# Collaborative arm for laser welding

## Who needs it and why
- Small metal shops that weld frames and sheet in short runs. Hand-held laser welding is fast, but the seams vary with the welder.
- They want a six-axis collaborative robot arm with a laser welding gun, a teaching handle and a camera, standing on the welding table they own.
- We are a specialist maker selling through dealers, who install the arm and repair it on site with hand tools.

## Volume and price
- 200 a year.
- A middle-priced product: cost matters, but not before seam quality.

## Performance
- Reach 922 mm. Payload 5 kg at the tool flange, welding tooling included.
- Joint speed 180°/s. Every joint turns at least ±140°.
- Repeatability ±0.05 mm.
- Complete arm with tooling and foot: 30 kg at most, for two people to lift.
- It holds its pose when power fails or the stop is pressed.

## Surroundings
- Weld dust and splashes: IP54.
- People teach it by hand: ISO 10218-1 and ISO/TS 15066.

## Must fit
- Table: 28 mm holes on a 100 mm grid. Footprint within a 300 mm circle.
- Dealers' stands: four M8 on a 132 mm circle.
- Tool face: ISO 9409-1-50-4-M6, with an 8-pin M12 socket.
- Our control box: 48 V, fused at 14 A, 260 W on average, CAN bus, hard-wired stop line.
- Laser: 1.5 kW fibre with QBH connector, in a 30 mm hose pack with water and argon. Filler wire 1.2 mm.

## Welding needs
- The gun's angle can be changed and found again.
- Focus and wire position can be set.
- The laser's contact circuit needs a nozzle insulated from earth.
- The protective window changes without tools.

**Design reasoning**

## What 5 kg at 922 mm asks of each joint

The worst case is the arm stretched level. I estimate the tooling at 2.7 kg, centred 200 mm beyond the flange and 70 mm beside its axis. That leaves 2.3 kg of payload at the flange. With estimated link masses the shoulder holds 9.81 x (10.1 x 0.21 + 2.7 x 0.70 + 1.6 x 0.82 + 1.6 x 0.87 + 0.4 x 0.96 + 2.7 x 1.17 + 2.3 x 0.96) = 122 N m. The same sum gives about 54 N m at the elbow, 13.8 at wrist 1, 11 at wrist 2 and 2 at wrist 3. The base turns only against inertia.

Repeatability of 0.05 mm at 922 mm is 0.054 mrad. One arcminute of backlash is 0.29 mrad, or 0.27 mm at the wrist, so ordinary planetary gears are out. Strain wave reducers it is.

## Two joint sizes, not one

A single size for all six joints would simplify spares. But a large joint weighs about 3 kg more than a small one, so three at the wrist add 9 kg and break the 30 kg limit. I use three large modules (117 mm across, 137 long) and three small ones (80 across, 102 long), built alike inside.

## Letting the elbow fold

If upper arm and forearm lay in one plane, the upper arm's 112 mm flange, 65 mm from the elbow, would reach the forearm's centre line at atan(56 / 65) = 41° between the links. Folding by 140° leaves 40°, so they would collide. Instead the upper arm runs 65 + 72 = 137 mm beside the base axis, and the elbow bend brings the forearm back to the base's plane. The bare tubes pass with 137 - 45 - 40 = 52 mm between them. Reach is 425 + 395 + 102 = 922 mm.

## From motor to output

At 180°/s and 100:1 the motors turn at 3000 rpm, where they need 42 of the 48 V.

| | Large | Small |
|---|---|---|
| Motor less seal drag, x 100 x efficiency | 1.76 x 100 x 0.77 = 135 N m | 0.203 x 100 x 0.70 = 14 N m |
| Peak | 150 N m | 28 N m |
| Reducer, mean / peak | 140 / 204 N m | 14 / 36 N m |
| Brake x 100 | 200 N m | 32 N m |

The brakes hold more than either joint's peak torque and close without power. The reducer's crossed roller bearing carries the link.

Each joint has two magnetic encoders, one on the motor shaft and one on the output. A cable tube bonded into the output flange runs back through the hollow shaft, carries the output ring and passes the wires. The rear motor bearing fixes the shaft both ways, so the motor's ring keeps its 1.4 mm gap to the encoder board. The front bearing floats on a wave spring.

Twelve M4 screws on a 102 mm circle join a large joint to its link. At an assumed 4 kN each they hold 12 x 4000 x 0.15 x 0.051 = 367 N m by friction. They lie inside the joint, out of the weld dust.

## Castings where the arm is hollow, bar where it is round

The housings have a side port and a room wider than its mouths, which a plain steel core can't leave. At 600 of each size a year, gravity die casting in A356 with sand cores suits them. Walls are 4 and 3.5 mm round the motor, with 2 mm of stock on the bored seats. Base, upper arm tube and elbow bend are needed 200 times a year, so they are sand cast.

The upper arm tube is 90 mm across with a 4 mm wall. At 150 N m its stress is 150,000 / 22,300 mm³ = 7 MPa, so stiffness and casting set the wall, not strength. The forearm tube, flanges, caps and the plates inside the joints are turned from 6061. The tube is bonded and pinned at the elbow. At the wrist it has a 50 mm lap with ten M3 screws, so that the wrist can come off.

Motor shafts are 42CrMo4, hardened and ground where seals run. Handle and hose holders are PA12, printed from powder, since a few hundred a year don't repay moulds for them. The mast is printed in PETG.

## Standing on a table full of holes

The base could bolt straight to the table, but its 132 mm circle misses the holes' 141 mm circle by 4.7 mm a side, and nothing would locate it. A milled 28 mm foot plate takes four M10 from below, through one square of the grid. Two 8 mm pins let the arm return to its place. Eight steel spacers carry the plate, each 4 mm clear of the nearest table hole's edge. The printed underlayer between them bears no load.

## Aiming the gun and keeping it off earth

A friction pivot would allow any angle but not find it again. The angle plate has nine holes at 15° steps, 54 mm from its pivot. Screw play of about 0.1 mm there can still move the nozzle, 300 mm from the pivot, by about 0.6 mm, so the nozzle position must be taught again after a change.

The 4 mm beam covers 4 / sin 29° = 8.25 mm of the scanner mirror's 12 mm clear face. The f 190 lens focuses about 219 mm from the mirror. The nozzle's mouth is at 221 mm, and its barrel slides back up to 12 mm in a collet to bring the focus out to the work. The filler wire meets the beam at 33°, and a slot moves the meeting point by ±3.7 mm.

A phenolic plate and four bushes insulate the gun's front. A copper tube potted into the grip carries the water. The protective window sits in a drawer with two thumb screws.

## What goes through the arm, and what can't

Power, CAN and the stop line pass through the cable tubes, whose bores are 18 and 6 mm. The 30 mm hose pack can't, so it runs outside, in two holders tied to the forearm. A third, on the upper arm, is left free. The wires are gripped at both ends of each tube, and no twist reaches a plug. The stop line shuts the gate drivers and opens a brake switch without firmware.

Motors, reducers, brakes, bearings, seals, connectors, optics and camera are bought.

## Building and repairing it

Base and shoulder are built up from the foot, and the outer arm from the tool end back to the elbow. The upper arm tube joins the halves. Gun, handle, camera and hoses come last.

In service a joint comes off whole. With its cap off it is jogged so that each screw comes under an access hole, 7.5 mm wide in the large joints and 6 mm in the small ones. The last screws of base and elbow lie 5° past the working limits, which the controller allows for this job only. A joint that won't turn unscrews from the cap down without breaking a bond. The upper arm's screws need an angled key.

## Check against the brief

- **Reach:** met, 922 mm.
- **Payload:** to be tested at wrist 1 with the hose pack on. Without the hose pack the estimate is 122 of 135 N m at the shoulder and 13.8 of 14 at wrist 1. That leaves almost no margin at the wrist, and with the 2.3 kg still at the flange the pack's weight and pull will use it up: 0.2 / (9.81 x 0.35) = 0.06 kg at the tooling's centre is enough. Hanging 5 kg on top of the tooling would ask 17.5 N m there, above its rating, and bring the shoulder close to its peak. But the pack is welding tooling too, so it counts within the 5 kg and takes the place of the 2.3 kg. Without them wrist 1 has 0.2 + 9.81 x 2.3 x 0.14 = 3.4 N m left for the pack, and the shoulder 13 + 9.81 x 2.3 x 0.96 = 35 N m. At the gun's cuff, up to 0.44 m from wrist 1's axis, 3.4 N m is 0.8 kg. The tooling's weight and the pack's weight and pull must be measured against that; if they ask more, the pack's loop must hang from a balancer.
- **Speed:** met, 180°/s. Lifting at full stretch, 28 N m is left for about 14 kg m², the shoulder's own rotor included, so reaching it takes some 1.6 s.
- **Travel:** the joints allow ±160° at the elbow and ±175° elsewhere. How much the outside hoses take away is to be tested. There are no hard stops; the controller sets the limits, which must be safety-rated for ISO 10218-1 and aren't shown to be.
- **Repeatability:** to be tested.
- **Mass:** met by estimate, 22 + 2.7 + 2.3 = 27 kg.
- **Holding without power:** met, 200 N m against 122 at the shoulder and 32 against 13.8 at wrist 1.
- **IP54:** to be tested. Lip seals close the seams and O-rings the caps. The handle's split, the base's cover and the webcam have no seal in the model yet and need one first.
- **Working beside people:** missed so far, since the speed limit that it needs has still to be found by measuring. Contact is sensed from motor current, which is cheaper than torque sensors but blurred by gear friction. Near people the controller must therefore hold the arm to a speed at which measured contact forces and pressures, the nozzle's included, stay within ISO/TS 15066; if that is too slow for the work, the joints need torque sensors after all. ISO 10218-1 also asks for an emergency stop and an enabling device where the hand guides the arm. The model has only keys and plain buttons there, so both must be added.
- **Table, stand and tool face:** met. The foot fits a 272 mm circle. The base has four 9 mm holes on 132 mm, and the tool flange four M6 on 50 mm and the 8-pin M12 socket. Four M10 bolts, long enough for the customer's table, must come with each arm, and so must their washers, which are wider than the table's 28 mm holes; the parts list lacks them so far.
- **Supply:** 48 V is met; the 14 A fuse and the 260 W average are to be tested. At peak torque and full speed the shoulder alone takes 150 x 3.14 / 0.77 = 612 W, or 12.7 A, before the motor's own losses. The released brakes add 33 / 48 = 0.7 A, which leaves too little for those losses and the other joints. So the controller must cap the whole arm's current below 14 A, and the model doesn't have that cap yet.
- **Laser, water and argon:** the connections fit; cooling at 1.5 kW is to be tested.
- **Filler wire:** met, with a 1.6 mm tip bore.
- **Gun angle:** met in 15° steps, with the play named above.
- **Focus, wire and insulation:** met, provided that the wire feeder is insulated from earth too, since the filler wire touches the nozzle's circuit.
- **Window:** met, by changing the whole drawer. It comes out by hand, but its glass sits under a pressed ring. So a spare drawer, still to be added to the parts list, must come with each arm, and new windows must be sold ready mounted in theirs.
- **Cost:** not costed. Bought units, castings and machining must be priced for 200 arms a year before release.

The model below has no speed limit for work near people. I can't release the arm before that limit is settled, the handle has its stop and enabling device, and wrist 1's load is measured with the hose pack on.

design.py (build123d, millimetres) builds the pieces and their assembly, and ends with product, the parts list, where each made piece names the folder of its shop programs. Its other words: bodies: what moves as one, the first standing still; joins: how the copies of a body hold; joints: a tree, each at 0 in the pose drawn; couples: gears, screws, belts and cables; cables: drawn only; order: each copy with the way it comes from, and how far; show: about six seconds of the product at work; stands: false if it is held, hung or bolted down; mounted: what a wall, door or bench holds; yearly: how many are made in a year; spec: the ratings, loads, sizes and flows of such a product; drives: what moves each axis; tools: tool points with their payload; harnesses: wires and cables with their ends, holds and runs, cut to length. Part 1 of 4:

FILE: design.py
"""Six-axis collaborative arm (5 kg, 922 mm) with a laser welding gun, a teaching handle and a camera."""
import functools
import math
from types import SimpleNamespace

from build123d import *


# ---------------------------------------------------------------- axes and pose
UPPER_ARM, FOREARM = 425, 395
SHOULDER_HEIGHT, FLANGE_REACH = 152, 100
HEADING, LIFT, ELBOW, WRIST_1, WRIST_2, WRIST_3 = -71.6, 137.8, -86.1, -43.4, 97.3, 11
TRAVEL, ELBOW_TRAVEL, SPEED, RATIO = 175, 160, 180, 100

# ---------------------------------------------------------------- fits and screws
SEAM = 0.5  # gap between two links
SLIP = 0.04  # comes off a pilot's diameter
PRESS, PUSH = 0.01, 0.01  # interference of a pressed bearing ring, play of a clamped one
SEAL_GRIP = 0.3  # interference of a rubber seal, in its bore and on its shaft
BOND, CLOSE_FIT = 0.06, 0.02  # on the diameter: a glue line, and the play of the seats that centre the encoder rings
LEAD = 0.5  # lead-in chamfer
STOCK = 2  # left on cast faces for machining
PCB = 1.6
PITCH = {2: 0.4, 2.5: 0.45, 3: 0.5, 4: 0.7, 5: 0.8, 6: 1, 8: 1.25, 10: 1.5}
CLEAR = {2: 2.4, 2.5: 2.9, 3: 3.4, 4: 4.5, 5: 5.5, 6: 6.6, 8: 9, 10: 11}
HEAD = {2: 3.8, 2.5: 4.5, 3: 5.5, 4: 7, 5: 8.5, 6: 10, 8: 13}
KEY = {2: 1.5, 2.5: 2, 3: 2.5, 4: 3, 5: 4, 6: 5, 8: 6}
SINK = 2.24  # ISO 10642 head over thread diameter
BELOW_FACE = 0.2  # of a sunk head in a face that bears

# ---------------------------------------------------------------- joint modules
# z runs from the neighbour's face to the cap, x toward the side port.
LARGE = SimpleNamespace(
    name="Large", d=117, mid=72, port=65, end=133, ring_bore=94, cap_circle=105, cap_m=2.5, cap_screw=10,
    wall=4, skirt=112, skirt_z=32.5, seam_seal=(114, 4), web_z=48, sleeve=90, mouth=96, rim=9, port_ring=14,
    gear=25, gear_d=110, circle=102, count=12, m=4, screw=35, tap=9.5, dowel=4, pilot=88, access=7.5, hold_screw=16,
    flange_z=5, spigot=92, brim_z=8, outer_z=27, inner_z=28, spline_z=38, rollers=90, inner_bore=68, teeth=64, cup=61.4, cam=45,
    shaft_z=8, shaft_bore=24, track=28, journal=30, shoulder=33, land=42, cam_circle=36, cam_m=3, cam_screw=14, flats=28.7, ring_seat=28.5,
    bearing=(42, 7), front_z=16, preload=35, front_seal=(38, 5), rear_seal=(55, 5), hub=48,
    floor_z=42, stator=70, stator_bore=51, air=0.6, rotor_bore=40, stack_z=50, stack=27, coil=66, coil_end=5, rear_bore=68,
    sleeve_z=84, plate_z=89, tie_circle=80, ties=16, tie_screw=70, notch=8,
    brake=(70, 14), brake_circle=62, brake_m=3, brake_screw=16, brake_spline=(34, 36), encoder=56, encoder_bore=42, pole_pairs=64,
    tube=22, tube_bore=18, tube_bearing=(20, 27, 4), bundle=6.5, grommet=12,
    post=20, post_m=3, post_flats=5.5, encoder_board=88, board=92, board_notch=(16, 8), board_flat=35,
    plugs="VH", motor=1.8, amps=13.5, link_amps=14, brake_watts=7,
    rated=135, peak=150)
SMALL = SimpleNamespace(
    name="Small", d=80, mid=53, port=49, end=98, ring_bore=64, cap_circle=71, cap_m=2, cap_screw=8,
    wall=3.5, skirt=75, skirt_z=23, seam_seal=(76.5, 3), web_z=34, sleeve=55, mouth=65, rim=7, port_ring=11,
    gear=14, gear_d=70, circle=64, count=8, m=3, screw=25, tap=7, dowel=3, pilot=54, access=6, hold_screw=12,
    flange_z=4, spigot=56, brim_z=6.5, outer_z=19, inner_z=20, spline_z=26, rollers=54, inner_bore=38, teeth=36, cup=34, cam=25,
    shaft_z=3.5, shaft_bore=11, track=14, journal=15, shoulder=16.8, land=24, cam_circle=19.5, cam_m=2, cam_screw=8, flats=13.7, ring_seat=13.5,
    bearing=(24, 5), front_z=9, preload=16, front_seal=(20, 3), rear_seal=(32, 3), hub=29,
    floor_z=29, stator=40, stator_bore=25.5, air=0.4, rotor_bore=17, stack_z=34, stack=17, coil=36.5, coil_end=3.2, rear_bore=38.5,
    sleeve_z=56.5, plate_z=61.5, tie_circle=46, ties=8, tie_screw=45, notch=8,
    brake=(38, 11), brake_circle=32, brake_m=2, brake_screw=12, brake_spline=(18, 19.5), encoder=29, encoder_bore=16, pole_pairs=32,
    tube=9, tube_bore=6, tube_bearing=(8, 12, 3.5), bundle=3.6, grommet=6,
    post=17, post_m=2.5, post_flats=5, encoder_board=53, board=63, board_notch=(12, 5.5), board_flat=23.5,
    plugs="XA", motor=0.215, amps=1.6, link_amps=5, brake_watts=4,
    rated=14, peak=28)
CAP_RIM, CAP_RING, CAP_LIP = 1.5, 2.5, 1.2
CAP_SPIGOT, CAP_SKIN, CORD, CAP_GROOVE = 4, 1.5, 1, (-1.2, -2.7)
PILOT_LENGTH, SPIGOT_LENGTH, DOWEL_ANGLE = 4, 1.5, 90
WAVE, RING, READ_GAP, STACKING = 1, 1.5, 1.4, 9  # wave spring, encoder ring, ring to board, board to board
HUB_DISC, HUB_RIM, HUB_PILOT, HUB_SLEEVE, SPANNER_HOLE = 2, 4, 3.5, 0.8, 2  # the encoder rings' screwed hubs
SHAFT_PITCH, SHAFT_NECK, SHAFT_NUT, SHAFT_NOTCH = 1, 6.5, 11, (3, 1.5)  # from the shaft's end to its thread and to the hub's face
SHAFT_THREAD, TUBE_PITCH, TUBE_THREAD = 6, 0.5, 5.5
SHORT_STUD, STUD = 4.5, 6
BRAKE_SINK, HUB_NOSE, BEARING_LIP, SPLINE_LENGTH, SPLINE_FILLET = 3, 1, 1.5, 3.5, 0.8
BUSH_LENGTH, RUBBER_RIM = 5, 1.2
MARK = 2  # zero mark's diameter
for size in (LARGE, SMALL):
    size.brake_bore = size.brake_spline[1] + 1.5
    size.motor_bearing = (size.journal, *size.bearing)
    size.rear_z = size.plate_z - size.bearing[1]
    size.reader_z = size.plate_z + size.post
    size.board_z = size.reader_z + PCB + STACKING
    size.shaft_end = size.reader_z - READ_GAP
    size.tube_end = size.reader_z + PCB + READ_GAP + RING + HUB_DISC

# ---------------------------------------------------------------- foot, base and links
UNDERLAYER, FOOT, FOOT_D = 9, 28, 160
FORK_REACH, FORK_GAP, FORK_WIDTH, FORK_TIP, FORK_ROOT, FORK_START = 130, 46, 88, 80, 82, 90
FORK_HOLES, FORK_HOLE_Z, TABLE_GRID = (103, 121), 18, 100
TABLE_BOLT = 10
SPACER_D, SPACER_HEAD, SPACER_HEAD_Z, SPACER_SINK, UNDERLAYER_AIR = 14, 18, 3, 1, 0.25
BASE_D, BASE_RIM, BASE_CONE, BASE_HEIGHT = 149, 11, 66, SHOULDER_HEIGHT - LARGE.mid
BASE_CIRCLE, BASE_LUG, BASE_POCKET = 132, 19, 34
BASE_ROOM, BASE_MOUTH, BASE_MOUTH_Z, BASE_COVER, COVER_CIRCLE, COVER_SHEET, COVER_SEAT = 108, 98, 13, 116, 107, 1.5, 4
SOCKET_ANGLE, SOCKET_Z, SOCKET_FACE, SOCKET_CLAMP, BASE_PIN_ANGLE = 45, 33, 63, -26, 155
EARTH_ANGLE, EARTH_R, EARTH_Z, EARTH_LUG, EARTH_FACE, EARTH_FACE_R, TERMINAL = 135, 43, 20, 12, 16, 40.5, 0.8
ARM_TUBE, ARM_WALL, ARM_FLANGE, ARM_FLANGE_D = 90, 4, 6, 112
ARM_LENGTH = UPPER_ARM - 2 * LARGE.port
BAND, BAND_STRAIGHT = 26, 13
BAND_STRETCH = 2.4
BEND_REACH, FORE_WALL = 74, 3
FORE_LENGTH = FOREARM - SMALL.port - BEND_REACH
FORE_SEAT, FORE_LAP, FORE_PIN, INSERT_FLOOR = 75, 20, 10, 4  # bonded and pinned at the elbow
WRIST_LAP, INSERT_BORE, INSERT_STEP = 50, 66, 16  # a long, close seat, so that the wrist can come off
FORE_SCREW_ANGLES, FORE_SCREW_ROWS = (-45, 0, 45, 90, 135), (8, 42)  # two rows draw the insert against the tube's back
TOOL_RING, LIGHT_RING, LIGHT_BORE, TOOL_CIRCLE = 12.5, 5, 76.6, 71
TOOL_LENGTH = FLANGE_REACH - SMALL.mid
ISO_PILOT, ISO_STEP, ISO_CIRCLE, ISO_RECESS, ISO_DEPTH, ISO_PIN = 63, 7, 50, 31.5, 6, 6  # ISO 9409-1-50-4-M6
TOOL_PILOT, TOOL_BOARD, TOOL_BOARD_Z, TOOL_BOARD_CIRCLE, TOOL_ROOM, TOOL_FLOOR = 66, 60, -27, 53.5, 47, -12.5
M12_ANGLE, SIDE_Z, SIDE_FACE = 45, -19, 38.5
TOOL_PINS = ("A", "B", "DI0", "DI1", "+24V", "DO0", "DO1", "GND")
BUTTON_ANGLES, SIDE_THREAD, WINDOW_WIDTH = (165, 285), 9, 10

# ---------------------------------------------------------------- tooling
# z runs out of the tool flange, x toward the weld.
ADAPTER, BAR_Y, BAR_WIDTH, BAR_THICK, BAR_LENGTH, BAR_SCREWS, BAR_TOP = 18, -52, 30, 20, 226, 15, 11
PIVOT_Z, DISC_R, INDEX_R, INDEX_STEP, PLATE, PLATE_WIDTH, PLATE_TAIL = 211, 61, 54, 15, 8, 74, 51
CRADLE_HOLES = [(x, z) for x in (-24, 24) for z in (232, 252)]
CRADLE_LENGTH, CRADLE_TOP, CRADLE_END, CRADLE_WALL, CLAMP, CLAMP_GAP = 66, 223, 292, 10, 5, 1
CLAMP_HOLES = [(x, z) for x in (-10, 10) for z in (229, 284)]
GUN_WIDTH, GUN_BACK, GUN_FRONT, GUN_TILT, GUN_EDGE, GUN_PANEL = 32, -44, 60, 58, 2, 0.5
GRIP_HEIGHT, GRIP_LENGTH, GRIP_Z, MIRROR_X = 40, 140, 256, 78
GUN_Y = BAR_Y - BAR_THICK - PLATE - CRADLE_WALL - GUN_WIDTH / 2
GRIP_BED = GRIP_HEIGHT + 0.1
INSULATOR, GUN_SEAM, GUN_SEAM_DEPTH, GUN_SEAM_Z, GUN_BEVEL = 1.5, 1, 0.3, -35.5, (2, 6)
BODY_FRONT = GUN_FRONT - INSULATOR
GUN_LINES = [((10, -41), (10, 55), 0), ((-18, -23), (4, 2), GUN_PANEL), ((-15, 10), (15, 10), 0)]  # on each side: from and to in (x, z), and how far their face is sunk
WATER_TUBE, WATER_WALL, WATER_GROOVE, WATER_Y, WATER_R, WATER_Z, WATER_STUB = 3.97, 0.5, 4, -11.5, 9, 56, 6  # 5/32 inch tube
NIPPLE_D, NIPPLE_SOCKET, NIPPLE_LAP, NIPPLE_COLLAR, NIPPLE_END, NIPPLE_BORE = 6, 4.1, 5, 1.5, 13.5, 2.6
BARB_D, BARB_ROOT, BARB, HOSE_D, HOSE_BORE, HOSE_END = 4.9, 4.2, 4, 6, 4, 14.5  # for PU hose 6 x 4
HOSE_CLAMP, HOSE_CLAMP_Z, HOSE_CLAMP_EAR = (5.9, 5, 0.5), 6, (2.6, 3.5)  # closed bore, width and thickness; the ear's height and width
GUN_BORE, BEAM_BORE, SCANNER_D, SCANNER_SEAT, COLLIMATOR_D, COLLIMATOR_SEAT = 15, 14, 20, 12, 20, 50
MOTOR_COVER, MOTOR_COVER_LENGTH, MOTOR_COVER_HOLE, MOTOR_COVER_SCREWS = 28, 38, 3.2, [(10, 10), (-10, -10)]
SCANNER_FLAT, COLLIMATOR_GROOVE, COLLIMATOR_SCREW_Z = 0.8, 1, -25.5
MIRROR, MIRROR_MOUNT, MIRROR_FREE, SCANNER_SHAFT, SCANNER_SHAFT_END = (2, 8, 16), (5, 8, 4), 12, 4, -7.5  # the beam's footprint is 8.25 long
TRIGGER_D, TRIGGER_BARREL, TRIGGER_POCKET, TRIGGER_FLAT, TRIGGER_SCREW_Z, TRIGGER_LUGS = 10, 7, 11, 0.6, -4, 5.6
LEAD_NOTCH, GUN_LEAD, LEAD_SLEEVE = 6, 3.5, 7
LID, LID_WIDTH, LID_START, LID_SPLIT, LID_SCREW, KNOB, LID_PIT_Z = 2, 27, 8, 40, (12, 10), (55, 6), 45.5
OPTIC_D, LENS, WINDOW, OPTIC_CORD, OPTIC_GLAND = 18, 3, 2, 1.5, 1.1
RETAINER_D, RETAINER, RETAINER_NECK, RETAINER_BORE = 19.6, 1.2, 15.3, 13
WELL_WIDTH, WELL_FLOOR, WELL_PLAY, WELL_LEAD, LENS_Z, WINDOW_Z, HOLDER = 24.5, -12, 0.1, 0.8, 26, 43, 6.6
FRONT_PLATE, FRONT_SIZE, FRONT_SCREWS, NECK_D, NECK_END = 6, 36, 23, 24, 80
FRONT_SPIGOT, FRONT_SINK, BUSH_D, BUSH_RIM = 2, 4, 4, 1
NUT_THREAD, COLLET_START, COLLET_CONE, COLLET_END, COLLET_D, COLLET_TIP = 18, 68, 73, 81, 14, 11.6
NUT_START, NUT_FLUTES, FLUTE_D, FLUTE_DEPTH, FLUTE_END = NECK_END + 1, 12, 4, 0.7, 96
NUT_D, NUT_END, BARREL_D, SLEEVE_START, SLEEVE_D, NOZZLE_START, NOZZLE_END, NOZZLE_FLATS = 23, 100, 10, 154, 16, 197, 221, 14
NOZZLE_FLATS_Z = NOZZLE_START + 1.5
HANGER_DROP, HANGER_KNEE, HANGER_LEG, HANGER_THICK, HANGER_WIDTH, HANGER_SCREWS, WIRE_ANGLE = 36, 118, 26, 8, 16, 9, 33
EYE_D, EYE_SLOT = 8.2, 4  # the wire guide follows the nozzle as the focus is set
GUIDE_START, GUIDE_END, GUIDE_TUBE, TIP_START, TIP_END = -22, 40, 5, 76, 94
GUIDE_NUT_START, GUIDE_NUT_CONE, GUIDE_NUT_END, GUIDE_NUT_FLATS, GUIDE_NUT_D = 29, 36, 42, 11, 13
HANDLE_D, HANDLE_COLLAR, HANDLE_SPLIT, HANDLE_FRONT, HANDLE_WALL, HANDLE_CIRCLE = 82, 20, 36, 26, 3, 36
HANDLE_ROWS = [(26, 27), (34, 27.5), (46, 30), (60, 32), (80, 33), (100, 33.5), (118, 35), (130, 36.5), (134, 36.5)]  # height, radius
HANDLE_LENGTH = HANDLE_ROWS[-1][0]
KEY_ROWS, KEY_PITCH, KEY_TOP, MAT_Y, MAT, LAMP_Z = (68, 82, 96, 110), 14, 27.5, 15.8, 2.7, 47
KEY_WEB, KEY_WEB_SPAN = 0.5, 1.3  # the skin on which a key sinks
HANDLE_SCREWS = [(x, z) for x in (-25, 25) for z in (76, 122)]
KEY_BOARD_SCREWS = [(x, z) for x in (-12, 12) for z in (54, 124)]
GLAND_ANGLE, GLAND_Z = 35, 13
BADGE, BADGE_Z, KEYPAD, KEYPAD_SINK = (38, 14.5), 10.5, (42, 58), 0.5
COLLAR_Z, COLLAR, COLLAR_WALL, EAR_REACH, EAR, EAR_SCREW = -52, 10, 6, 70, 6, 56
MAST_SADDLE, STRAP_RISE = 20, 4.5  # both lengthen the collar's hold on the housing
SIGHT_ANGLE = 162
MAST_ANGLE, MAST_WIDTH, MAST_DEPTH, MAST_Y, MAST_TOP = -84, 27, 12, 48, -216
HOLDER_RING, HOLDER_BORE, HOLDER_WIDTH, HOLDER_SADDLE, HOLDER_RISE, HOLDER_TIES = 46, 34, 20, 40, 36, 25
TIE_WIDTH, TIE_THICK = 4.8, 1.3
PACK_TIE_WIDTH, PACK_TIE_TAIL, PACK_PINCH, CONDUIT_TIE_TAIL, CONDUIT_D, CONDUIT_SPAN = 3.6, 70, 1, 8, 6.5, 28

UP = (Align.CENTER, Align.CENTER, Align.MIN)
DOWN = (Align.CENTER, Align.CENTER, Align.MAX)


# ================================================================ sketches and holes that many pieces use
def polar(r, angle, z=0):
    return r * math.cos(math.radians(angle)), r * math.sin(math.radians(angle)), z


def outline(corners, plane=Plane.XY):
    """A closed outline. A corner's third number chamfers it, or rounds it if negative."""
    with BuildSketch(plane) as sketch:
        Polygon(*[c[:2] for c in corners], align=None)
        for x, y, edge in (c for c in corners if len(c) == 3):
            corner = sketch.vertices().sort_by_distance((x, y, 0))[0]
            if edge > 0:
                chamfer(corner, edge)
            else:
                fillet(corner, -edge)
    return sketch.sketch


def section(*corners):
    """Half section of a round piece, from corners (diameter, z)."""
    return outline([(c[0] / 2, *c[1:]) for c in corners], Plane.XZ)


def ring(bore, d, z0, z1):
    return section((bore, z0), (d, z0), (d, z1), (bore, z1))


def drilled(d, depth):
    Cylinder(d / 2, depth, align=DOWN, mode=Mode.SUBTRACT)


def tapped(m, depth):
    """A blind thread, with the core hole below it."""
    drilled(m, depth)
    drilled(m - PITCH[m], depth + 1.6 * PITCH[m])


def countersunk(m, depth, below=0.0):
    drilled(CLEAR[m], depth)
    Cone(0, SINK * m / 2 + below, SINK * m / 2 + below, align=DOWN, mode=Mode.SUBTRACT)


def circle_of(d, count, start=0.0, z=0.0):
    return [Pos(*polar(d / 2, start + 360 * k / count, z)) for k in range(count)]


def screw_ring(j, z=0.0):
    return circle_of(j.circle, j.count, 180 / j.count, z)


def tie_ring(j, z=0.0):
    return circle_of(j.tie_circle, j.ties, 180 / j.ties, z)


def post_ring(j, z=0.0):
    return circle_of(j.tie_circle, 4, 45, z)


def tie_post(j):
    """The motor's leads are tied to this standoff."""
    return Pos(-j.tie_circle / 2, 0, j.plate_z) * Rot(0, 0, 30)


def holding_screws(j, z=0.0):
    """They keep output flange and reducer together while the joint is off its link."""
    return flipped(circle_of(j.circle, 2, 0, z))


def cap_ring(j, z=0.0):
    return circle_of(j.cap_circle, 4, 45, z)


def dowel_place(j, z=0.0):
    return Pos(*polar(j.circle / 2, DOWEL_ANGLE, z))


def radial(r, angle, z):
    """A place on a round face, z pointing outward."""
    return Rot(0, 0, angle) * Pos(r, 0, z) * Rot(0, 90, 0)


FLIP = Rot(180, 0, 0)


def flipped(places):
    return [at * FLIP for at in places]


def joint_seat(j, face):
    """Pilot bore, screw ring and dowel hole by which a link takes a joint's output."""
    with Locations(face):
        drilled(j.pilot, PILOT_LENGTH + 1)
        Cone(j.pilot / 2 - LEAD, j.pilot / 2 + LEAD, 2 * LEAD, align=DOWN, mode=Mode.SUBTRACT)
    with Locations(*[face * at for at in screw_ring(j)]):
        tapped(j.m, j.tap)
    with Locations(face * dowel_place(j)):
        drilled(j.dowel, j.dowel + 2)


def port_face(j):
    return radial(j.port, 0, j.mid)


# ================================================================ joint housings
def port_blend(j):
    """The side port: round at its face, flaring into the barrel."""
    r, turns = j.d / 2, [2 * math.pi * k / 48 for k in range(48)]

    def loop(point):
        return Wire([Edge.make_spline([Vector(point(math.sin(t), math.cos(t))) for t in turns], periodic=True, parameters=list(range(49)))])

    def saddle(step):
        rise, flare, half = 6.2 * (1 - step) ** 2 - 0.25 * step, step ** 2, r - 0.8 * step ** 2
        spread = lambda s, c: (2.5 if c > 0 else 5) + 0.3 * r * s * s
        return loop(lambda s, c: (math.sqrt((r + rise) ** 2 - (half * s) ** 2), half * s, j.mid + c * (r + flare * spread(s, c))))

    mouth, root = loop(lambda s, c: (j.port, r * s, j.mid + r * c)), loop(lambda s, c: (0, 0.8 * r * s, j.mid + 0.8 * r * c))
    saddles = [saddle(k / 4) for k in range(5)]
    skins = [Shell.make_loft([mouth, saddles[0]], True), Shell.make_loft(saddles), Shell.make_loft([saddles[-1], root], True)]
    return Solid(Shell([Face(mouth), Face(root), *[f for skin in skins for f in skin.faces()]])).fix()


def housing_skin(j):
    with BuildPart() as skin:
        with Locations(Pos(0, 0, SEAM) * Rot(0, 0, 180)):
            Cylinder(j.d / 2, j.end - SEAM, align=UP)
        add(port_blend(j))
    return skin.part


def housing_room(j, beyond=1):
    """The hollow of the casting, which runs out of its three mouths."""
    inside, ceiling = j.d - 2 * j.wall, j.end - j.rim - 5
    with BuildPart() as side:
        with Locations(port_face(j) * Pos(0, 0, -j.port_ring)):
            Cylinder(inside / 2 - 1.5, j.port - j.port_ring, align=DOWN)
        revolve(ring(inside - 8, 2 * j.d, j.web_z + 4, ceiling - 1), Axis.Z, mode=Mode.INTERSECT)
    with BuildPart() as throat:
        with Locations(radial(0, 0, j.mid)):
            Cylinder(j.pilot / 2 - STOCK, j.port + beyond, align=UP)
        revolve(section((0, 0), (j.d + 1, 0), (j.d + 1, j.web_z + 4, -2), (inside - 8, j.web_z + 4), (inside - 8, j.end), (0, j.end)), Axis.Z, mode=Mode.SUBTRACT)
    with BuildPart() as room:
        revolve(section((0, -beyond), (j.skirt - 2 * STOCK, -beyond), (j.skirt - 2 * STOCK, j.skirt_z - STOCK, -3), (j.pilot - 2 * STOCK, j.skirt_z - STOCK, -2),
                        (j.pilot - 2 * STOCK, j.floor_z - STOCK, -2), (j.rear_bore - 2 * STOCK, j.floor_z - STOCK, -2), (j.rear_bore - 2 * STOCK, j.sleeve_z + STOCK),
                        (j.sleeve, j.sleeve_z + STOCK), (j.sleeve, j.web_z, -3), (inside, j.web_z, -3), (inside, ceiling, -1.5), (j.mouth, j.end - j.rim),
                        (j.mouth - 2 * STOCK, j.end - j.rim + STOCK), (j.mouth - 2 * STOCK, j.end + beyond), (0, j.end + beyond)), Axis.Z)
        with Locations((-j.sleeve / 2 - 1, 0, j.stack_z + j.stack + LEAD)):  # way out for the motor leads
            Box(j.sleeve / 2, j.notch, 12, align=(Align.MIN, Align.CENTER, Align.MIN))
        add(side.part)
        add(throat.part)
    return room.part


def make_housing(j):
    seal_d, seal_z = j.seam_seal[0], SEAM + j.seam_seal[1]
    seat, seat_z = j.stator + BOND, j.stack_z + j.stack
    with BuildPart() as housing:
        add(housing_skin(j))
        add(housing_room(j), mode=Mode.SUBTRACT)
        # seats of seam seal, reducer, stator and rear plate
        revolve(section((0, 0), (seal_d, 0), (seal_d, seal_z), (j.skirt, seal_z), (j.skirt, j.skirt_z), (j.pilot, j.skirt_z, LEAD), (j.pilot, j.floor_z),
                        (seat, j.floor_z, LEAD), (seat, seat_z), (j.rear_bore, seat_z), (j.rear_bore, j.sleeve_z), (j.sleeve + 1, j.sleeve_z),
                        (j.sleeve + 1, j.sleeve_z + 2 * STOCK), (0, j.sleeve_z + 2 * STOCK)), Axis.Z, mode=Mode.SUBTRACT)
        revolve(section((0, j.end - j.rim - 1), (j.mouth, j.end - j.rim - 1), (j.mouth, j.end - LEAD), (j.mouth + 4 * LEAD, j.end + LEAD), (0, j.end + LEAD)), Axis.Z, mode=Mode.SUBTRACT)
        with Locations(*tie_ring(j, j.sleeve_z)):
            drilled(CLEAR[j.m], j.sleeve_z - j.floor_z)
        with Locations((j.circle / 2, 0, j.skirt_z - 1)):  # each screw of the joint's ring comes under this hole as the joint turns
            Cylinder(j.access / 2, j.web_z + 6 - j.skirt_z, align=UP, mode=Mode.SUBTRACT)
        with Locations(*cap_ring(j, j.end)):
            tapped(j.cap_m, j.cap_screw - CAP_RIM - CAP_RING + 1)
        joint_seat(j, port_face(j))
        if j is LARGE:  # two threads run out into the skirt
            with Locations(port_face(j) * screw_ring(j)[0], port_face(j) * screw_ring(j)[-1]):
                drilled(j.m, j.tap + 3)
        with Locations(*zero_marks(j)):
            drilled(MARK, 0.4)
    return housing.part


def zero_marks(j):
    over_port = [Pos(j.port - 3, 0, j.mid + j.d / 2)] if j is LARGE else []
    return [radial(j.d / 2, 180, 7), Pos(j.port - 3, 0, 0) * radial(j.d / 2, 90, j.mid), *over_port]


def make_cap(j):
    spigot, groove, top = j.mouth - 0.1, j.mouth - 1.6 * CORD, CAP_RIM + CAP_RING
    with BuildPart() as cap:
        revolve(section((0, top), (j.ring_bore - 0.2, top), (j.ring_bore - 0.2, CAP_RIM), (j.d - 2 * CAP_LIP, CAP_RIM), (j.d - 2 * CAP_LIP, top - 0.5), (j.d, top - 0.5, 0.5), (j.d, 0),
                        (spigot, 0), (spigot, CAP_GROOVE[0]), (groove, CAP_GROOVE[0]), (groove, CAP_GROOVE[1]), (spigot, CAP_GROOVE[1]),  # O-ring groove
                        (spigot, -CAP_SPIGOT, LEAD), (j.mouth - 5, -CAP_SPIGOT, LEAD), (j.mouth - 5, top - CAP_SKIN), (0, top - CAP_SKIN)), Axis.Z)
        with Locations(*cap_ring(j, CAP_RIM)):
            drilled(CLEAR[j.cap_m], CAP_RIM)
        with Locations(*circle_of(j.cap_circle, 2, 0, CAP_RIM)):  # threads under the ring, in which two of its screws jack the cap off
            drilled(j.cap_m, CAP_RIM)
    return cap.part


def make_cap_ring(j):
    """Clamps the thin cap evenly onto the housing and takes the screw heads."""
    with BuildPart() as clamp:
        revolve(section((j.ring_bore, 0), (j.d - 2 * CAP_LIP - 0.2, 0), (j.d - 2 * CAP_LIP - 0.2, CAP_RING, 0.4), (j.ring_bore, CAP_RING)), Axis.Z)
        with Locations(*cap_ring(j, CAP_RING)):
            countersunk(j.cap_m, CAP_RING)
    return clamp.part


# ================================================================ inside a joint
def make_output_flange(j):
    """Hard anodised, since the seam seal runs on its rim. The front bearing floats in its hub, on the wave spring."""
    pilot, spigot, seat, hub_z, ledge_z = j.pilot - 2 * SLIP, j.spigot - SLIP, j.bearing[0], j.front_z + j.bearing[1], j.front_z - WAVE
    with BuildPart() as flange:
        revolve(section((j.tube_bore, -PILOT_LENGTH, LEAD), (pilot, -PILOT_LENGTH, LEAD), (pilot, 0), (j.gear_d, 0, 0.3), (j.gear_d, j.flange_z, 0.3), (spigot, j.flange_z),
                        (spigot, j.flange_z + SPIGOT_LENGTH, LEAD), (j.hub, j.flange_z + SPIGOT_LENGTH), (j.hub, hub_z, LEAD), (seat, hub_z, LEAD), (seat, ledge_z),
                        (j.front_seal[0], ledge_z, 0.3), (j.front_seal[0], j.shaft_z + 0.7), (j.journal + 2, j.shaft_z + 0.7), (j.journal + 2, j.shaft_z - 0.7),
                        (j.tube + BOND, j.shaft_z - 0.7, LEAD), (j.tube + BOND, 1 - PILOT_LENGTH), (j.tube_bore, 1 - PILOT_LENGTH)), Axis.Z)
        with Locations(*screw_ring(j, j.flange_z)):
            drilled(CLEAR[j.m], j.flange_z)
        with Locations(*holding_screws(j)):
            countersunk(j.cam_m, j.flange_z, BELOW_FACE)
        with Locations(dowel_place(j, j.flange_z)):
            drilled(j.dowel + 0.02, j.flange_z)
    return flange.part


def make_motor_shaft(j, stock=0.0):
    """Both seal tracks are hardened, and ground with the bearing seats; a cone leads each lip on. The tail is threaded for the encoder's hub.
    stock: left for grinding, on the diameter."""
    cam_z, seat, step_z, tail = j.spline_z - 1, j.rotor_bore - BOND, j.shaft_end - SHAFT_NECK, j.journal - SLIP
    track, journal, land, rear, ring_seat = (d + stock for d in (j.track, j.journal + PRESS, j.land, j.journal - PUSH, j.ring_seat - CLOSE_FIT))
    pocket, pocket_z = j.tube_bearing[1], j.shaft_end - j.tube_bearing[2] - 0.5  # the cable tube's bearing floats in it
    with BuildPart() as shaft:
        revolve(section((j.shaft_bore, j.shaft_z), (j.track - 1, j.shaft_z), (track, j.shaft_z + 1.5), (track, j.front_z - LEAD), (journal, j.front_z - LEAD, 0.3), (journal, cam_z, -LEAD),
                        (land, cam_z, 0.3), (land, j.stack_z - 2.5), (j.land - 1, j.stack_z - 1), (seat, j.stack_z - 1, -LEAD), (seat, j.stack_z + j.stack + 1),
                        (j.shoulder, j.stack_z + j.stack + 2), (j.shoulder, j.rear_z), (rear, j.rear_z), (rear, j.plate_z), (tail, j.plate_z + HUB_NOSE), (tail, step_z - LEAD),
                        (ring_seat, step_z), (ring_seat, j.shaft_end, 0.2), (pocket, j.shaft_end, 0.2), (pocket, pocket_z), (j.shaft_bore, pocket_z)), Axis.Z)
        with Locations(*[Pos(0, side * (j.flats / 2 + 2), j.plate_z + HUB_NOSE / 2) for side in (-1, 1)]):  # flats that drive the brake's hub
            Box(j.journal, 4, j.post, align=UP, mode=Mode.SUBTRACT)
        with Locations((0, 0, j.shaft_end)):  # a key in these notches holds the shaft while the encoder's hub is turned
            Box(j.journal, *SHAFT_NOTCH, align=DOWN, mode=Mode.SUBTRACT)
        with Locations(*flipped(circle_of(j.cam_circle, 4, 45, cam_z))):
            tapped(j.cam_m, 2 * j.cam_m)
    return shaft.part


def make_seal_plate(j):
    d, (seal_d, seal) = j.pilot - SLIP, j.rear_seal
    with BuildPart() as plate:
        revolve(section((seal_d, j.spline_z, LEAD), (d, j.spline_z, 0.3), (d, j.floor_z, LEAD), (seal_d + 4, j.floor_z), (seal_d + 4, j.spline_z + seal + 1, 0.3),
                        (j.land + 2, j.spline_z + seal + 1), (j.land + 2, j.spline_z + seal), (seal_d, j.spline_z + seal)), Axis.Z)
        with Locations(*tie_ring(j, j.floor_z)):
            drilled(CLEAR[j.m], j.floor_z - j.spline_z)
    return plate.part


def make_rear_plate(j):
    """The rear bearing locates the shaft both ways: the brake's flange holds its outer ring on the lip."""
    pilot, lip, lip_z, pilot_z = j.rear_bore - SLIP, j.bearing[0] - 2 * BEARING_LIP, j.rear_z - BEARING_LIP, j.sleeve_z - SPIGOT_LENGTH
    hub = [(j.hub, lip_z, 0.3), (j.hub, pilot_z)] if lip_z < pilot_z else []
    with BuildPart() as plate:
        revolve(section((lip, lip_z), *hub, (pilot, pilot_z, LEAD), (pilot, j.sleeve_z), (j.encoder_board, j.sleeve_z, 0.3), (j.encoder_board, j.plate_z, LEAD),
                        (j.bearing[0], j.plate_z, 0.3), (j.bearing[0], j.rear_z), (lip, j.rear_z)), Axis.Z)
        with Locations(*tie_ring(j, j.plate_z)):
            drilled(CLEAR[j.m], 10)
        with Locations(*post_ring(j, j.plate_z), tie_post(j)):
            drilled(j.post_m, 10)
        with Locations(*circle_of(j.brake_circle, 3, 0, j.plate_z)):
            drilled(j.brake_m, 10)
    return plate.part


def make_cable_tube(j):
    """Bonded into the output flange. Its far end runs in a bearing in the motor shaft, which the output encoder's hub clamps against the shoulder."""
    start, journal, shoulder = 1 - PILOT_LENGTH, j.tube_bearing[0] - CLOSE_FIT, j.shaft_end - j.tube_bearing[2]
    with BuildPart() as tube:
        revolve(section((j.tube_bore, start), (j.tube, start, 0.3), (j.tube, shoulder, 0.2), (journal, shoulder), (journal, j.tube_end, 0.3), (j.tube_bore, j.tube_end, 0.3)), Axis.Z)
    return tube.part


def make_motor_encoder_hub(j):
    """The shaft's nut: through the brake's hub it clamps the rear bearing's inner ring. z = 0 is the shaft's end, on which it is centred."""
    boss, rim, sleeve, core, under = j.encoder_bore - CLOSE_FIT, j.encoder + 2 * HUB_RIM, j.brake_spline[0], j.journal - SHAFT_PITCH, -RING - HUB_DISC
    thread_z = SHAFT_THREAD - SHAFT_NUT
    with BuildPart() as hub:
        revolve(section((j.ring_seat, 0), (boss, 0, 0.2), (boss, -RING), (rim, -RING, 0.2), (rim, under, 0.2), (sleeve, under), (sleeve, -SHAFT_NUT, 0.2),
                        (j.journal, -SHAFT_NUT), (j.journal, thread_z), (core, thread_z), (core, -HUB_PILOT), (j.ring_seat, LEAD - HUB_PILOT)), Axis.Z)
        with Locations(*circle_of(j.encoder + HUB_RIM, 4, 45, -RING)):  # for a pin socket
            drilled(SPANNER_HOLE, HUB_DISC)
    return hub.part


def make_output_encoder_hub(j):
    """The cable tube's nut, threaded above its plain pilot. z = 0 is the face of the tube's bearing, which sets the gap to the read head."""
    bore, boss, top = j.tube_bearing[0], j.encoder_bore - CLOSE_FIT, j.tube_end - j.shaft_end
    sleeve, seat = bore + 2 * HUB_SLEEVE, top - HUB_DISC
    with BuildPart() as hub:
        revolve(section((bore, 0), (sleeve, 0, 0.2), (sleeve, seat - RING), (boss, seat - RING, 0.2), (boss, seat), (j.encoder, seat), (j.encoder, top), (bore, top)), Axis.Z)
        with Locations(*circle_of((sleeve + j.encoder_bore) // 2, 4, 45, top)):  # for a pin socket
            drilled(SPANNER_HOLE, HUB_DISC)
    return hub.part


def joint_board(j, d, hole, notch):
    """The motor's leads pass the notch; the link's plug and a hexagon key pass the flat."""
    with BuildPart() as board:
        with BuildSketch():
            Circle(d / 2)
            Circle(hole / 2, mode=Mode.SUBTRACT)
            with Locations(*post_ring(j)):
                Circle(j.post_m / 2 + 0.1, mode=Mode.SUBTRACT)
            with Locations((-d / 2, 0)):
                RectangleRounded(2 * notch[1], notch[0], 2, mode=Mode.SUBTRACT)
            with Locations((j.board_flat, 0)):
                Rectangle(d, d, align=(Align.MIN, Align.CENTER), mode=Mode.SUBTRACT)
        extrude(amount=PCB)
    return board.part


def make_encoder_board(j):
    return joint_board(j, j.encoder_board, j.tube + 2, (j.board_notch[0] - 3, (j.encoder_board - j.tie_circle) / 2))


def make_drive_board(j):
    return joint_board(j, j.board, j.grommet, j.board_notch)


# ---------------------------------------------------------------- bought units of a joint
def make_flexspline(j):
    with BuildPart() as hat:
        revolve(section((j.spigot, j.flange_z), (j.gear_d, j.flange_z), (j.gear_d, j.brim_z), (j.cup + 1.2, j.brim_z), (j.cup + 1.2, j.inner_z), (j.teeth, j.inner_z + 0.5),
                        (j.teeth, j.spline_z - 1), (j.cup, j.spline_z - 1), (j.cup, j.brim_z - 0.6), (j.spigot, j.brim_z - 0.6)), Axis.Z)
        with Locations(*screw_ring(j, j.brim_z)):
            drilled(CLEAR[j.m], 5)
        with Locations(*holding_screws(j, j.flange_z)):
            drilled(CLEAR[j.cam_m], 5)
    return hat.part


def make_roller_outer_ring(j):
    mid, vee = (j.brim_z + j.outer_z) / 2, j.m
    with BuildPart() as outer:
        revolve(section((j.rollers + 0.2, j.brim_z), (j.gear_d, j.brim_z), (j.gear_d, j.outer_z, LEAD), (j.rollers + 0.2, j.outer_z),
                        (j.rollers + 0.2, mid + vee / 2), (j.rollers + vee, mid), (j.rollers + 0.2, mid - vee / 2)), Axis.Z)
        with Locations(*screw_ring(j, j.outer_z)):
            drilled(CLEAR[j.m], j.outer_z)
        with Locations(*holding_screws(j, j.brim_z)):
            drilled(j.cam_m, 2.5 * j.m)
    return outer.part


def make_roller_inner_ring(j):
    mid, vee = (j.brim_z + j.outer_z) / 2, j.m - 1
    with BuildPart() as inner:
        revolve(section((j.inner_bore, j.brim_z + 1), (j.rollers, j.brim_z + 1), (j.rollers, mid - vee / 2), (j.rollers - vee, mid), (j.rollers, mid + vee / 2),
                        (j.rollers, j.inner_z), (j.inner_bore, j.inner_z)), Axis.Z)
        with Locations(*tie_ring(j, j.inner_z)):
            drilled(j.m, 2.5 * j.m)
    return inner.part


def make_circular_spline(j):
    with BuildPart() as spline:
        revolve(section((j.teeth + 0.2, j.inner_z), (j.pilot - SLIP, j.inner_z), (j.pilot - SLIP, j.spline_z, 0.3), (j.teeth + 0.2, j.spline_z)), Axis.Z)
        with Locations(*tie_ring(j, j.spline_z)):
            drilled(CLEAR[j.m], j.spline_z)
    return spline.part


def make_wave_generator(j):
    """Its hub bears on the front bearing."""
    top, race = j.spline_z - 1, (j.cup - j.cam) / 6
    with BuildPart() as cam:
        revolve(section((j.journal + 0.02, j.inner_z), (j.cam + race, j.inner_z), (j.cam + race, top), (j.journal + 0.02, top, 0.7)), Axis.Z)
        revolve(ring(j.journal + 0.02, j.shoulder, j.front_z + j.bearing[1], j.inner_z), Axis.Z)
        revolve(ring(j.cup - race, j.cup - 0.2, j.inner_z, top), Axis.Z)
        with Locations(*circle_of((j.cam + j.cup) / 2, 21, 0, (j.inner_z + top) / 2)):
            Cylinder(1.1 * race, 2 * race)
        with Locations(*flipped(circle_of(j.cam_circle, 4, 45, j.inner_z))):
            drilled(CLEAR[j.cam_m], top - j.inner_z)
            Cylinder(HEAD[j.cam_m] / 2 + 0.6, 10, align=UP, mode=Mode.SUBTRACT)
    return cam.part


def make_stator(j):
    slots = 18 if j is LARGE else 12
    with BuildPart() as stack:
        with BuildSketch(Plane.XY.offset(j.stack_z)):
            Circle(j.stator / 2)
            Circle(j.stator_bore / 2, mode=Mode.SUBTRACT)
            with PolarLocations(j.stator_bore / 2, slots):
                Rectangle(3, 1.2, mode=Mode.SUBTRACT)
            with PolarLocations((j.stator_bore + j.coil) / 4, slots):
                Rectangle((j.coil - j.stator_bore) / 2 - 2, 1.7 * j.stator_bore / slots, mode=Mode.SUBTRACT)
        extrude(amount=j.stack)
    return stack.part


def make_winding(j):
    slots, top = 18 if j is LARGE else 12, j.stack_z + j.stack
    with BuildPart() as winding:
        with BuildSketch(Plane.XY.offset(j.stack_z)):
            with PolarLocations((j.stator_bore + j.coil) / 4, slots):
                Rectangle((j.coil - j.stator_bore) / 2 - 2.2, 1.6 * j.stator_bore / slots)
        extrude(amount=j.stack)
        revolve(ring(j.stator_bore + 1, j.coil, j.stack_z - j.coil_end, j.stack_z), Axis.Z)
        revolve(ring(j.stator_bore + 1, j.coil, top, top + j.coil_end), Axis.Z)
    return winding.part


def make_ring(bore, d, z0, z1):
    with BuildPart() as plain:
        revolve(ring(bore, d, z0, z1), Axis.Z)
    return plain.part


def make_wave_spring(j):
    return make_ring(j.bearing[0] - 3.6, j.bearing[0] - 0.3, 0, WAVE)


def make_encoder_ring(j):
    """Bonded to its hub, with which it screws off."""
    return make_ring(j.encoder_bore, j.encoder, 0, RING)


def make_tube_bush(j, bundle):
    """Grips the link's wires at the output flange."""
    shank, rim = j.tube_bore + SEAL_GRIP, j.tube_bore + 3
    with BuildPart() as bush:
        revolve(section((bundle, -BUSH_LENGTH), (shank, -BUSH_LENGTH, LEAD), (shank, 0), (rim, 0), (rim, RUBBER_RIM), (bundle, RUBBER_RIM, LEAD)), Axis.Z)
    return bush.part


def make_board_grommet(j, bundle):
    """Grips them at the drive board."""
    rim, top = j.grommet + 2 * RUBBER_RIM, PCB + RUBBER_RIM
    with BuildPart() as grommet:
        revolve(section((bundle, -RUBBER_RIM, LEAD), (rim, -RUBBER_RIM, LEAD), (rim, 0), (j.grommet, 0), (j.grommet, PCB), (rim, PCB), (rim, top, LEAD), (bundle, top, LEAD)), Axis.Z)
    return grommet.part


def make_rotor(j):
    d, start, end = j.stator_bore - 2 * j.air, j.stack_z - 1, j.stack_z + j.stack + 1
    with BuildPart() as rotor:
        revolve(section((j.rotor_bore, start, 0.7), (d, start), (d, end), (j.rotor_bore, end)), Axis.Z)
    return rotor.part


def bearing_ring(bore, d, width, seat, play):
    """From its seat to the raceway; balls and seals go with the outer ring."""
    land = bore + 0.32 * (d - bore) + play
    groove = land - 0.1 * (d - bore)
    with BuildPart() as race:
        revolve(section((seat, 0), (land, 0), (land, 0.35 * width), (groove, 0.45 * width), (groove, 0.55 * width), (land, 0.65 * width), (land, width), (seat, width)), Axis.Z)
    return race.part


def make_bearing_inner(bore, d, width):
    return bearing_ring(bore, d, width, bore, 0)


def make_bearing_outer(bore, d, width):
    return bearing_ring(bore, d, width, d, 0.06)


def make_lip_seal(shaft, d, width):
    shaft, d = shaft - SEAL_GRIP, d + SEAL_GRIP
    wall = (d - shaft) / 3.5
    with BuildPart() as seal:
        revolve(section((shaft + wall / 2, 0), (d, 0), (d, width), (d - wall, width), (d - wall, width / 3), (shaft + 1.5 * wall, width / 3), (shaft + wall, width),
                        (shaft, width), (shaft, 0.6 * width)), Axis.Z)
    return seal.part


def make_brake_body(j):
    d, length = j.brake
    with BuildPart() as body:
        revolve(ring(j.brake_bore, d, 0, 1.5), Axis.Z)
        revolve(section((j.brake_bore, 5.2), (d, 5.2), (d, length, 0.5), (j.brake_bore, length)), Axis.Z)
        with Locations(*circle_of(j.brake_circle, 3)):
            Cylinder(j.brake_m + 0.2, 6, align=UP)
        with Locations(*circle_of(j.brake_circle, 3, 0, length)):
            drilled(CLEAR[j.brake_m], length)
            drilled(HEAD[j.brake_m] + 0.5, BRAKE_SINK)
    return body.part


def make_brake_armature(j):
    with BuildPart() as armature:
        revolve(ring(j.brake_bore, j.brake[0], 3.55, 5.05), Axis.Z)
        with Locations(*circle_of(j.brake_circle, 3, 0, 6)):
            drilled(2 * j.brake_m + 0.45, 6)
    return armature.part


def brake_spline(j, root, play=0.0):
    bore, tip = j.brake_spline
    with BuildSketch() as spline:
        Circle(root / 2 + play)
        with PolarLocations(root / 2, 12):
            Rectangle(tip - root + 2 * play, bore / 8 + 2 * play)
    return spline.sketch


def make_brake_disc(j):
    """A steel disc, lined on both faces, that floats on the hub's teeth."""
    with BuildPart() as disc:
        with BuildSketch(Plane.XY.offset(1.52)):
            Circle(j.brake_circle / 2 - j.brake_m - 1)
        extrude(amount=2)
        extrude(brake_spline(j, j.brake_spline[0], 0.03), 5, mode=Mode.SUBTRACT)
    return disc.part


def make_brake_hub(j):
    """It sits on the shaft's flats, and its nose on the rear bearing's inner ring. Its teeth have the sizes of the brake disc's spline."""
    length = j.shaft_end - SHAFT_NUT - j.plate_z - HUB_NOSE
    with BuildPart() as hub:
        with BuildSketch() as teeth:
            add(brake_spline(j, j.shoulder))
            Circle(j.brake_spline[1] / 2, mode=Mode.INTERSECT)
            fillet(teeth.vertices().filter_by(lambda v: math.hypot(v.X, v.Y) < j.brake_spline[0] / 2), SPLINE_FILLET)
        extrude(amount=SPLINE_LENGTH)
        Cylinder(j.shoulder / 2, length, align=UP)
        with BuildSketch():
            Circle(j.journal / 2)
            Rectangle(2 * j.journal, j.flats + SLIP, mode=Mode.INTERSECT)
        extrude(amount=length, mode=Mode.SUBTRACT)
        revolve(ring(j.journal, j.shoulder, -HUB_NOSE, 0), Axis.Z)
    return hub.part


def make_standoff(j, length, stud):
    with BuildPart() as post:
        with BuildSketch():
            RegularPolygon(j.post_flats / 2, 6, major_radius=False)
        extrude(amount=length)
        Cylinder(j.post_m / 2, stud, align=DOWN)
        with Locations((0, 0, length)):
            drilled(j.post_m, STUD)
    return post.part


def make_stacking_half():
    with BuildPart() as half:
        Box(5.4, 3.4, STACKING / 2, align=UP)
    return half.part


def make_o_ring(bore, thickness):
    with BuildPart() as cord:
        Torus((bore + thickness) / 2, thickness / 2)
    return cord.part

# ================================================================ foot and base
def foot_outline():
    with BuildSketch() as foot:
        Circle(FOOT_D / 2)
        with PolarLocations(0, 3, FORK_START):
            Polygon((0, -FORK_WIDTH / 2), (FORK_REACH - 30, -FORK_WIDTH / 2), (FORK_REACH, -FORK_TIP / 2), (FORK_REACH, FORK_TIP / 2),
                    (FORK_REACH - 30, FORK_WIDTH / 2), (0, FORK_WIDTH / 2), align=None)
        with PolarLocations(FORK_REACH, 3, FORK_START):
            RectangleRounded(2 * (FORK_REACH - FORK_ROOT), FORK_GAP, 9, mode=Mode.SUBTRACT)
        fillet([v for v in foot.vertices() if abs(math.hypot(v.X, v.Y) - FOOT_D / 2) < 0.01], 9)
        fillet([v for v in foot.vertices() if math.hypot(v.X, v.Y) > FORK_REACH], 2)
    return foot.sketch


def fork_holes(z):
    """On the forks' outer sides, z pointing outward."""
    return [Rot(0, 0, FORK_START + 120 * k) * Pos(x, side * FORK_WIDTH / 2, z) * Rot(-90 * side, 0, 0) for k in range(3) for side in (-1, 1) for x in FORK_HOLES]


FOOT_SPACERS = circle_of(BASE_CIRCLE, 8, 22.5)  # one at each side of each table bolt
FOOT_SCREWS = flipped(FOOT_SPACERS)
TABLE_BOLTS = flipped(circle_of(TABLE_GRID * math.sqrt(2), 4, 45))  # four M10 from under the table, through a square of its holes
FORK_SLOPE = (8, 30)  # the tips' top edge: width and angle


def make_foot_spacer():
    """The plate stands on these; their heads hold the underlayer against it."""
    with BuildPart() as spacer:
        revolve(section((0, 0), (SPACER_HEAD, 0, 0.3), (SPACER_HEAD, SPACER_HEAD_Z), (SPACER_D, SPACER_HEAD_Z), (SPACER_D, UNDERLAYER, 0.3), (0, UNDERLAYER)), Axis.Z)
        with Locations(FLIP):
            countersunk(5, UNDERLAYER, SPACER_SINK)
    return spacer.part


def make_underlayer():
    """It hangs just clear of the table and bears no load."""
    with BuildPart() as layer:
        extrude(Pos(0, 0, UNDERLAYER_AIR) * foot_outline(), UNDERLAYER - UNDERLAYER_AIR)
        with Locations(*FOOT_SCREWS):
            drilled(SPACER_HEAD + 0.5, SPACER_HEAD_Z)
            drilled(SPACER_D + 0.5, UNDERLAYER)
        with Locations(*TABLE_BOLTS):
            drilled(CLEAR[TABLE_BOLT], UNDERLAYER)
        with Locations(*fork_holes(UNDERLAYER / 2)):
            drilled(6, 8)
            drilled(3.4, FORK_WIDTH / 2)
    return layer.part


def make_foot_plate():
    width, angle = FORK_SLOPE
    with BuildPart() as plate:
        extrude(foot_outline(), FOOT)
        with Locations(*[Rot(0, 0, FORK_START + 120 * k) * Pos(FORK_REACH - width, 0, FOOT) * Rot(0, angle, 0) for k in range(3)]):
            Box(4 * width, FORK_WIDTH, width, align=UP, mode=Mode.SUBTRACT)
        with Locations(*fork_holes(FORK_HOLE_Z)):
            drilled(5, FORK_WIDTH / 2)
        with Locations(*circle_of(BASE_CIRCLE, 4, 0, FOOT)):
            tapped(8, 18)
        with Locations(*circle_of(BASE_CIRCLE, 2, BASE_PIN_ANGLE, FOOT)):
            drilled(8, 10)
        with Locations(*FOOT_SCREWS):
            tapped(5, 10)
        with Locations(*TABLE_BOLTS):
            tapped(TABLE_BOLT, 22)
    return plate.part


def base_room(beyond=1):
    mouth, neck, ceiling = BASE_MOUTH - 2 * STOCK, LARGE.pilot - 2 * STOCK, BASE_HEIGHT - LARGE.port_ring
    return section((0, -beyond), (mouth, -beyond), (mouth, BASE_MOUTH_Z), (BASE_ROOM, BASE_MOUTH_Z + 3, -3), (BASE_ROOM, ceiling - 6, -4), (neck, ceiling + 2), (neck, BASE_HEIGHT + beyond), (0, BASE_HEIGHT + beyond))


BASE_POCKETS = circle_of(LARGE.d + 1 + BASE_POCKET, 4, 0, BASE_LUG)
BASE_SOCKET = radial(SOCKET_FACE, SOCKET_ANGLE, SOCKET_Z)
EARTH = Rot(0, 0, EARTH_ANGLE) * Pos(EARTH_R, 0, EARTH_Z) * FLIP


def earth_lug():
    with BuildPart() as lug:
        with BuildSketch(Plane(EARTH).offset(STOCK)):
            Circle(EARTH_LUG / 2)
            Rectangle(BASE_ROOM / 2 + 2 - EARTH_R, EARTH_LUG, align=(Align.MIN, Align.CENTER))
        extrude(amount=-EARTH_LUG - STOCK)
    return lug.part


def make_base():
    with BuildPart() as base:
        revolve(section((BASE_MOUTH, COVER_SEAT), (BASE_COVER + 0.5, COVER_SEAT), (BASE_COVER + 0.5, 0, LEAD), (BASE_D, 0, LEAD), (BASE_D, BASE_RIM, -20), (LARGE.d, BASE_CONE, -20),
                        (LARGE.d, BASE_HEIGHT), (LARGE.pilot, BASE_HEIGHT), (LARGE.pilot, SOCKET_Z), (BASE_MOUTH, SOCKET_Z)), Axis.Z)
        revolve(base_room(), Axis.Z, mode=Mode.SUBTRACT)
        add(earth_lug())
        with Locations(EARTH * Pos(EARTH_FACE_R - EARTH_R, 0, 0)):  # faced and left bare for the earth wire
            Cylinder(EARTH_FACE / 2, 2 * STOCK, align=UP, mode=Mode.SUBTRACT)
        with Locations(EARTH):
            tapped(4, 8.5)
        joint_seat(LARGE, Pos(0, 0, BASE_HEIGHT))
        with Locations(*flipped(BASE_POCKETS)):  # screw pockets
            drilled(BASE_POCKET, BASE_HEIGHT)
        with Locations(*circle_of(BASE_CIRCLE, 4, 0, BASE_LUG)):
            drilled(CLEAR[8], BASE_LUG)
        with Locations(*flipped(circle_of(BASE_CIRCLE, 2, BASE_PIN_ANGLE))):
            drilled(8.02, 9)
        with Locations(*flipped(circle_of(COVER_CIRCLE, 4, 0, COVER_SEAT))):
            tapped(3, 6)
        with Locations(BASE_SOCKET):  # M20 x 1.5 for the arm's socket
            drilled(20, 20)
            Cylinder(14, 15, align=UP, mode=Mode.SUBTRACT)
    return base.part


def make_base_cover():
    with BuildPart() as cover:
        with BuildSketch():
            Circle(BASE_COVER / 2)
            with Locations(*circle_of(COVER_CIRCLE, 4)):
                Circle(CLEAR[3] / 2, mode=Mode.SUBTRACT)
        extrude(amount=COVER_SHEET)
    return cover.part


def make_arm_socket():
    with BuildPart() as socket:
        revolve(section((0, -7), (15, -7), (15, SOCKET_CLAMP + 2), (7.5, SOCKET_CLAMP + 2), (7.5, SOCKET_CLAMP - 2), (18, SOCKET_CLAMP - 2, 1), (18, -11), (20, -11),
                        (20, 0), (26, 0), (26, 4, 0.5), (23, 4), (23, 17, 0.5), (19, 17), (19, 6), (0, 6)), Axis.Z)
        with Locations(*circle_of(11, 8, 0, 6)):
            Cylinder(0.75, 8, align=UP)
    return socket.part


# ================================================================ upper arm and forearm
ARM_ENDS = [Pos(0, 0, 0), Pos(0, 0, ARM_LENGTH) * FLIP]


def make_upper_arm_tube():
    pilot, bore = LARGE.pilot - SLIP, ARM_TUBE - 2 * ARM_WALL
    end = [(bore, -PILOT_LENGTH), (pilot, -PILOT_LENGTH, LEAD), (pilot, 0), (ARM_FLANGE_D, 0), (ARM_FLANGE_D, ARM_FLANGE), (ARM_TUBE, ARM_FLANGE)]
    with BuildPart() as tube:
        revolve(section(*end, *[(c[0], ARM_LENGTH - c[1], *c[2:]) for c in reversed(end)]), Axis.Z)
        with Locations(*[face * at for face in ARM_ENDS for at in screw_ring(LARGE, ARM_FLANGE)]):
            drilled(CLEAR[LARGE.m], ARM_FLANGE)
        with Locations(*[face * dowel_place(LARGE, ARM_FLANGE) for face in ARM_ENDS]):
            drilled(LARGE.dowel + 0.02, ARM_FLANGE)
    return tube.part


def make_band():
    """Stretched over the tube's flange, it covers the screw heads."""
    bore, lip = ARM_FLANGE_D - BAND_STRETCH, ARM_TUBE - BAND_STRETCH
    with BuildPart() as band:
        revolve(section((bore, 0), (LARGE.d, 0), (LARGE.d, BAND_STRAIGHT, -5), (ARM_TUBE + 3, BAND), (lip, BAND), (lip, BAND - 1.5),
                        (bore, BAND_STRAIGHT - 1, -3)), Axis.Z)
    return band.part


def bend_body(wall=0):
    """The elbow bend, lofted through circles from the joint's face to the forearm's."""
    r0, r1, drop = LARGE.d / 2, SMALL.d / 2, LARGE.port
    circles = []
    for step in range(7):
        c, s, _ = polar(1, 15 * step)
        inner = Vector(BEND_REACH - (BEND_REACH - r0) * c, 0, (r1 - drop) * s)
        outer = Vector(BEND_REACH - (BEND_REACH + r0) * c, 0, -(r1 + drop) * s)
        across = (inner - outer).normalized()
        circles.append(Wire.make_circle((inner - outer).length / 2 - wall, Plane((inner + outer) / 2, across, across.cross(Vector(0, 1, 0)))))
    return Solid.make_loft(circles)


BEND_END = radial(BEND_REACH, 0, -LARGE.port)
BEND_MARK = radial(LARGE.d / 2, 0, -2)
BEND_BORE = 66
ELBOW_PIN = radial(SMALL.d / 2, 0, FORE_PIN)


def bend_room(beyond=1):
    with BuildPart() as room:
        add(bend_body(LARGE.wall))
        with Locations((BEND_REACH - 6, 0, -LARGE.port_ring)):
            Box(200, 200, 200, align=(Align.MAX, Align.CENTER, Align.MAX), mode=Mode.INTERSECT)
        with Locations((0, 0, beyond)):
            Cylinder(LARGE.pilot / 2 - STOCK, beyond + LARGE.port_ring + 1, align=DOWN)
        with Locations(BEND_END * Pos(0, 0, -7)):
            Cylinder(BEND_BORE / 2, 7 + FORE_LAP + beyond, align=UP)
    return room.part


def make_elbow_bend():
    with BuildPart() as spigot:
        revolve(section((0, 0), (FORE_SEAT - 2 * BOND, 0), (FORE_SEAT - 2 * BOND, FORE_LAP, LEAD), (0, FORE_LAP)), Axis.Z)
    with BuildPart() as bend:
        add(bend_body())
        add(BEND_END * spigot.part)
        add(bend_room(), mode=Mode.SUBTRACT)
        joint_seat(LARGE, Pos(0, 0, 0))
        with Locations(BEND_END * ELBOW_PIN):
            drilled(4, 10)
        with Locations(BEND_MARK):
            Cylinder(MARK / 2, 0.8, mode=Mode.SUBTRACT)
    return bend.part


FORE_SCREWS = [radial(SMALL.d / 2 - 0.15, angle, FORE_LENGTH - z) for z in FORE_SCREW_ROWS for angle in FORE_SCREW_ANGLES]
INSERT_THREADS = [radial(FORE_SEAT / 2, 180 - angle, z) for z in FORE_SCREW_ROWS for angle in FORE_SCREW_ANGLES]


def make_forearm_tube():
    def end(lap):
        return [(SMALL.d - 2 * FORE_WALL, lap + 1), (FORE_SEAT, lap + 0.5), (FORE_SEAT, 0, LEAD), (SMALL.d, 0, 0.3)]

    with BuildPart() as tube:
        revolve(section(*end(FORE_LAP), *[(c[0], FORE_LENGTH - c[1], *c[2:]) for c in reversed(end(WRIST_LAP))]), Axis.Z)
        with Locations(ELBOW_PIN):
            drilled(4, 10)
        with Locations(*[at * Pos(0, 0, 1) for at in FORE_SCREWS]):
            drilled(CLEAR[3], 10)
            Cone(0, SINK * 3 / 2 + 1, SINK * 3 / 2 + 1, align=DOWN, mode=Mode.SUBTRACT)
    return tube.part


def make_tube_insert():
    j, seat = SMALL, FORE_SEAT - SLIP
    with BuildPart() as insert:
        revolve(section((j.pilot - 6, -PILOT_LENGTH, LEAD), (j.pilot - SLIP, -PILOT_LENGTH, LEAD), (j.pilot - SLIP, 0), (seat, 0), (seat, WRIST_LAP, LEAD), (INSERT_BORE, WRIST_LAP, LEAD),
                        (INSERT_BORE, INSERT_STEP), (j.pilot, INSERT_STEP, LEAD), (j.pilot, INSERT_FLOOR), (j.pilot - 6, INSERT_FLOOR, LEAD)), Axis.Z)
        with Locations(*screw_ring(j, WRIST_LAP)):
            drilled(6, WRIST_LAP - INSERT_FLOOR)
            drilled(CLEAR[j.m], WRIST_LAP)
        with Locations(dowel_place(j) * FLIP):
            drilled(j.dowel + 0.02, INSERT_FLOOR)
        with Locations(*INSERT_THREADS):
            tapped(3, 6.5)
    return insert.part


# ================================================================ tool end; z = 0 is the flange's face
TOOL_SEAT = Pos(0, 0, -TOOL_LENGTH) * FLIP
LIGHT_Z = TOOL_RING - TOOL_LENGTH
TOOL_SCREW_Z = LIGHT_Z + 20
LIGHT_WINDOWS = [Rot(0, 0, M12_ANGLE + 60 * k) * Pos(TOOL_CIRCLE / 2, 0, LIGHT_Z + LIGHT_RING - 0.5) for k in range(6)]
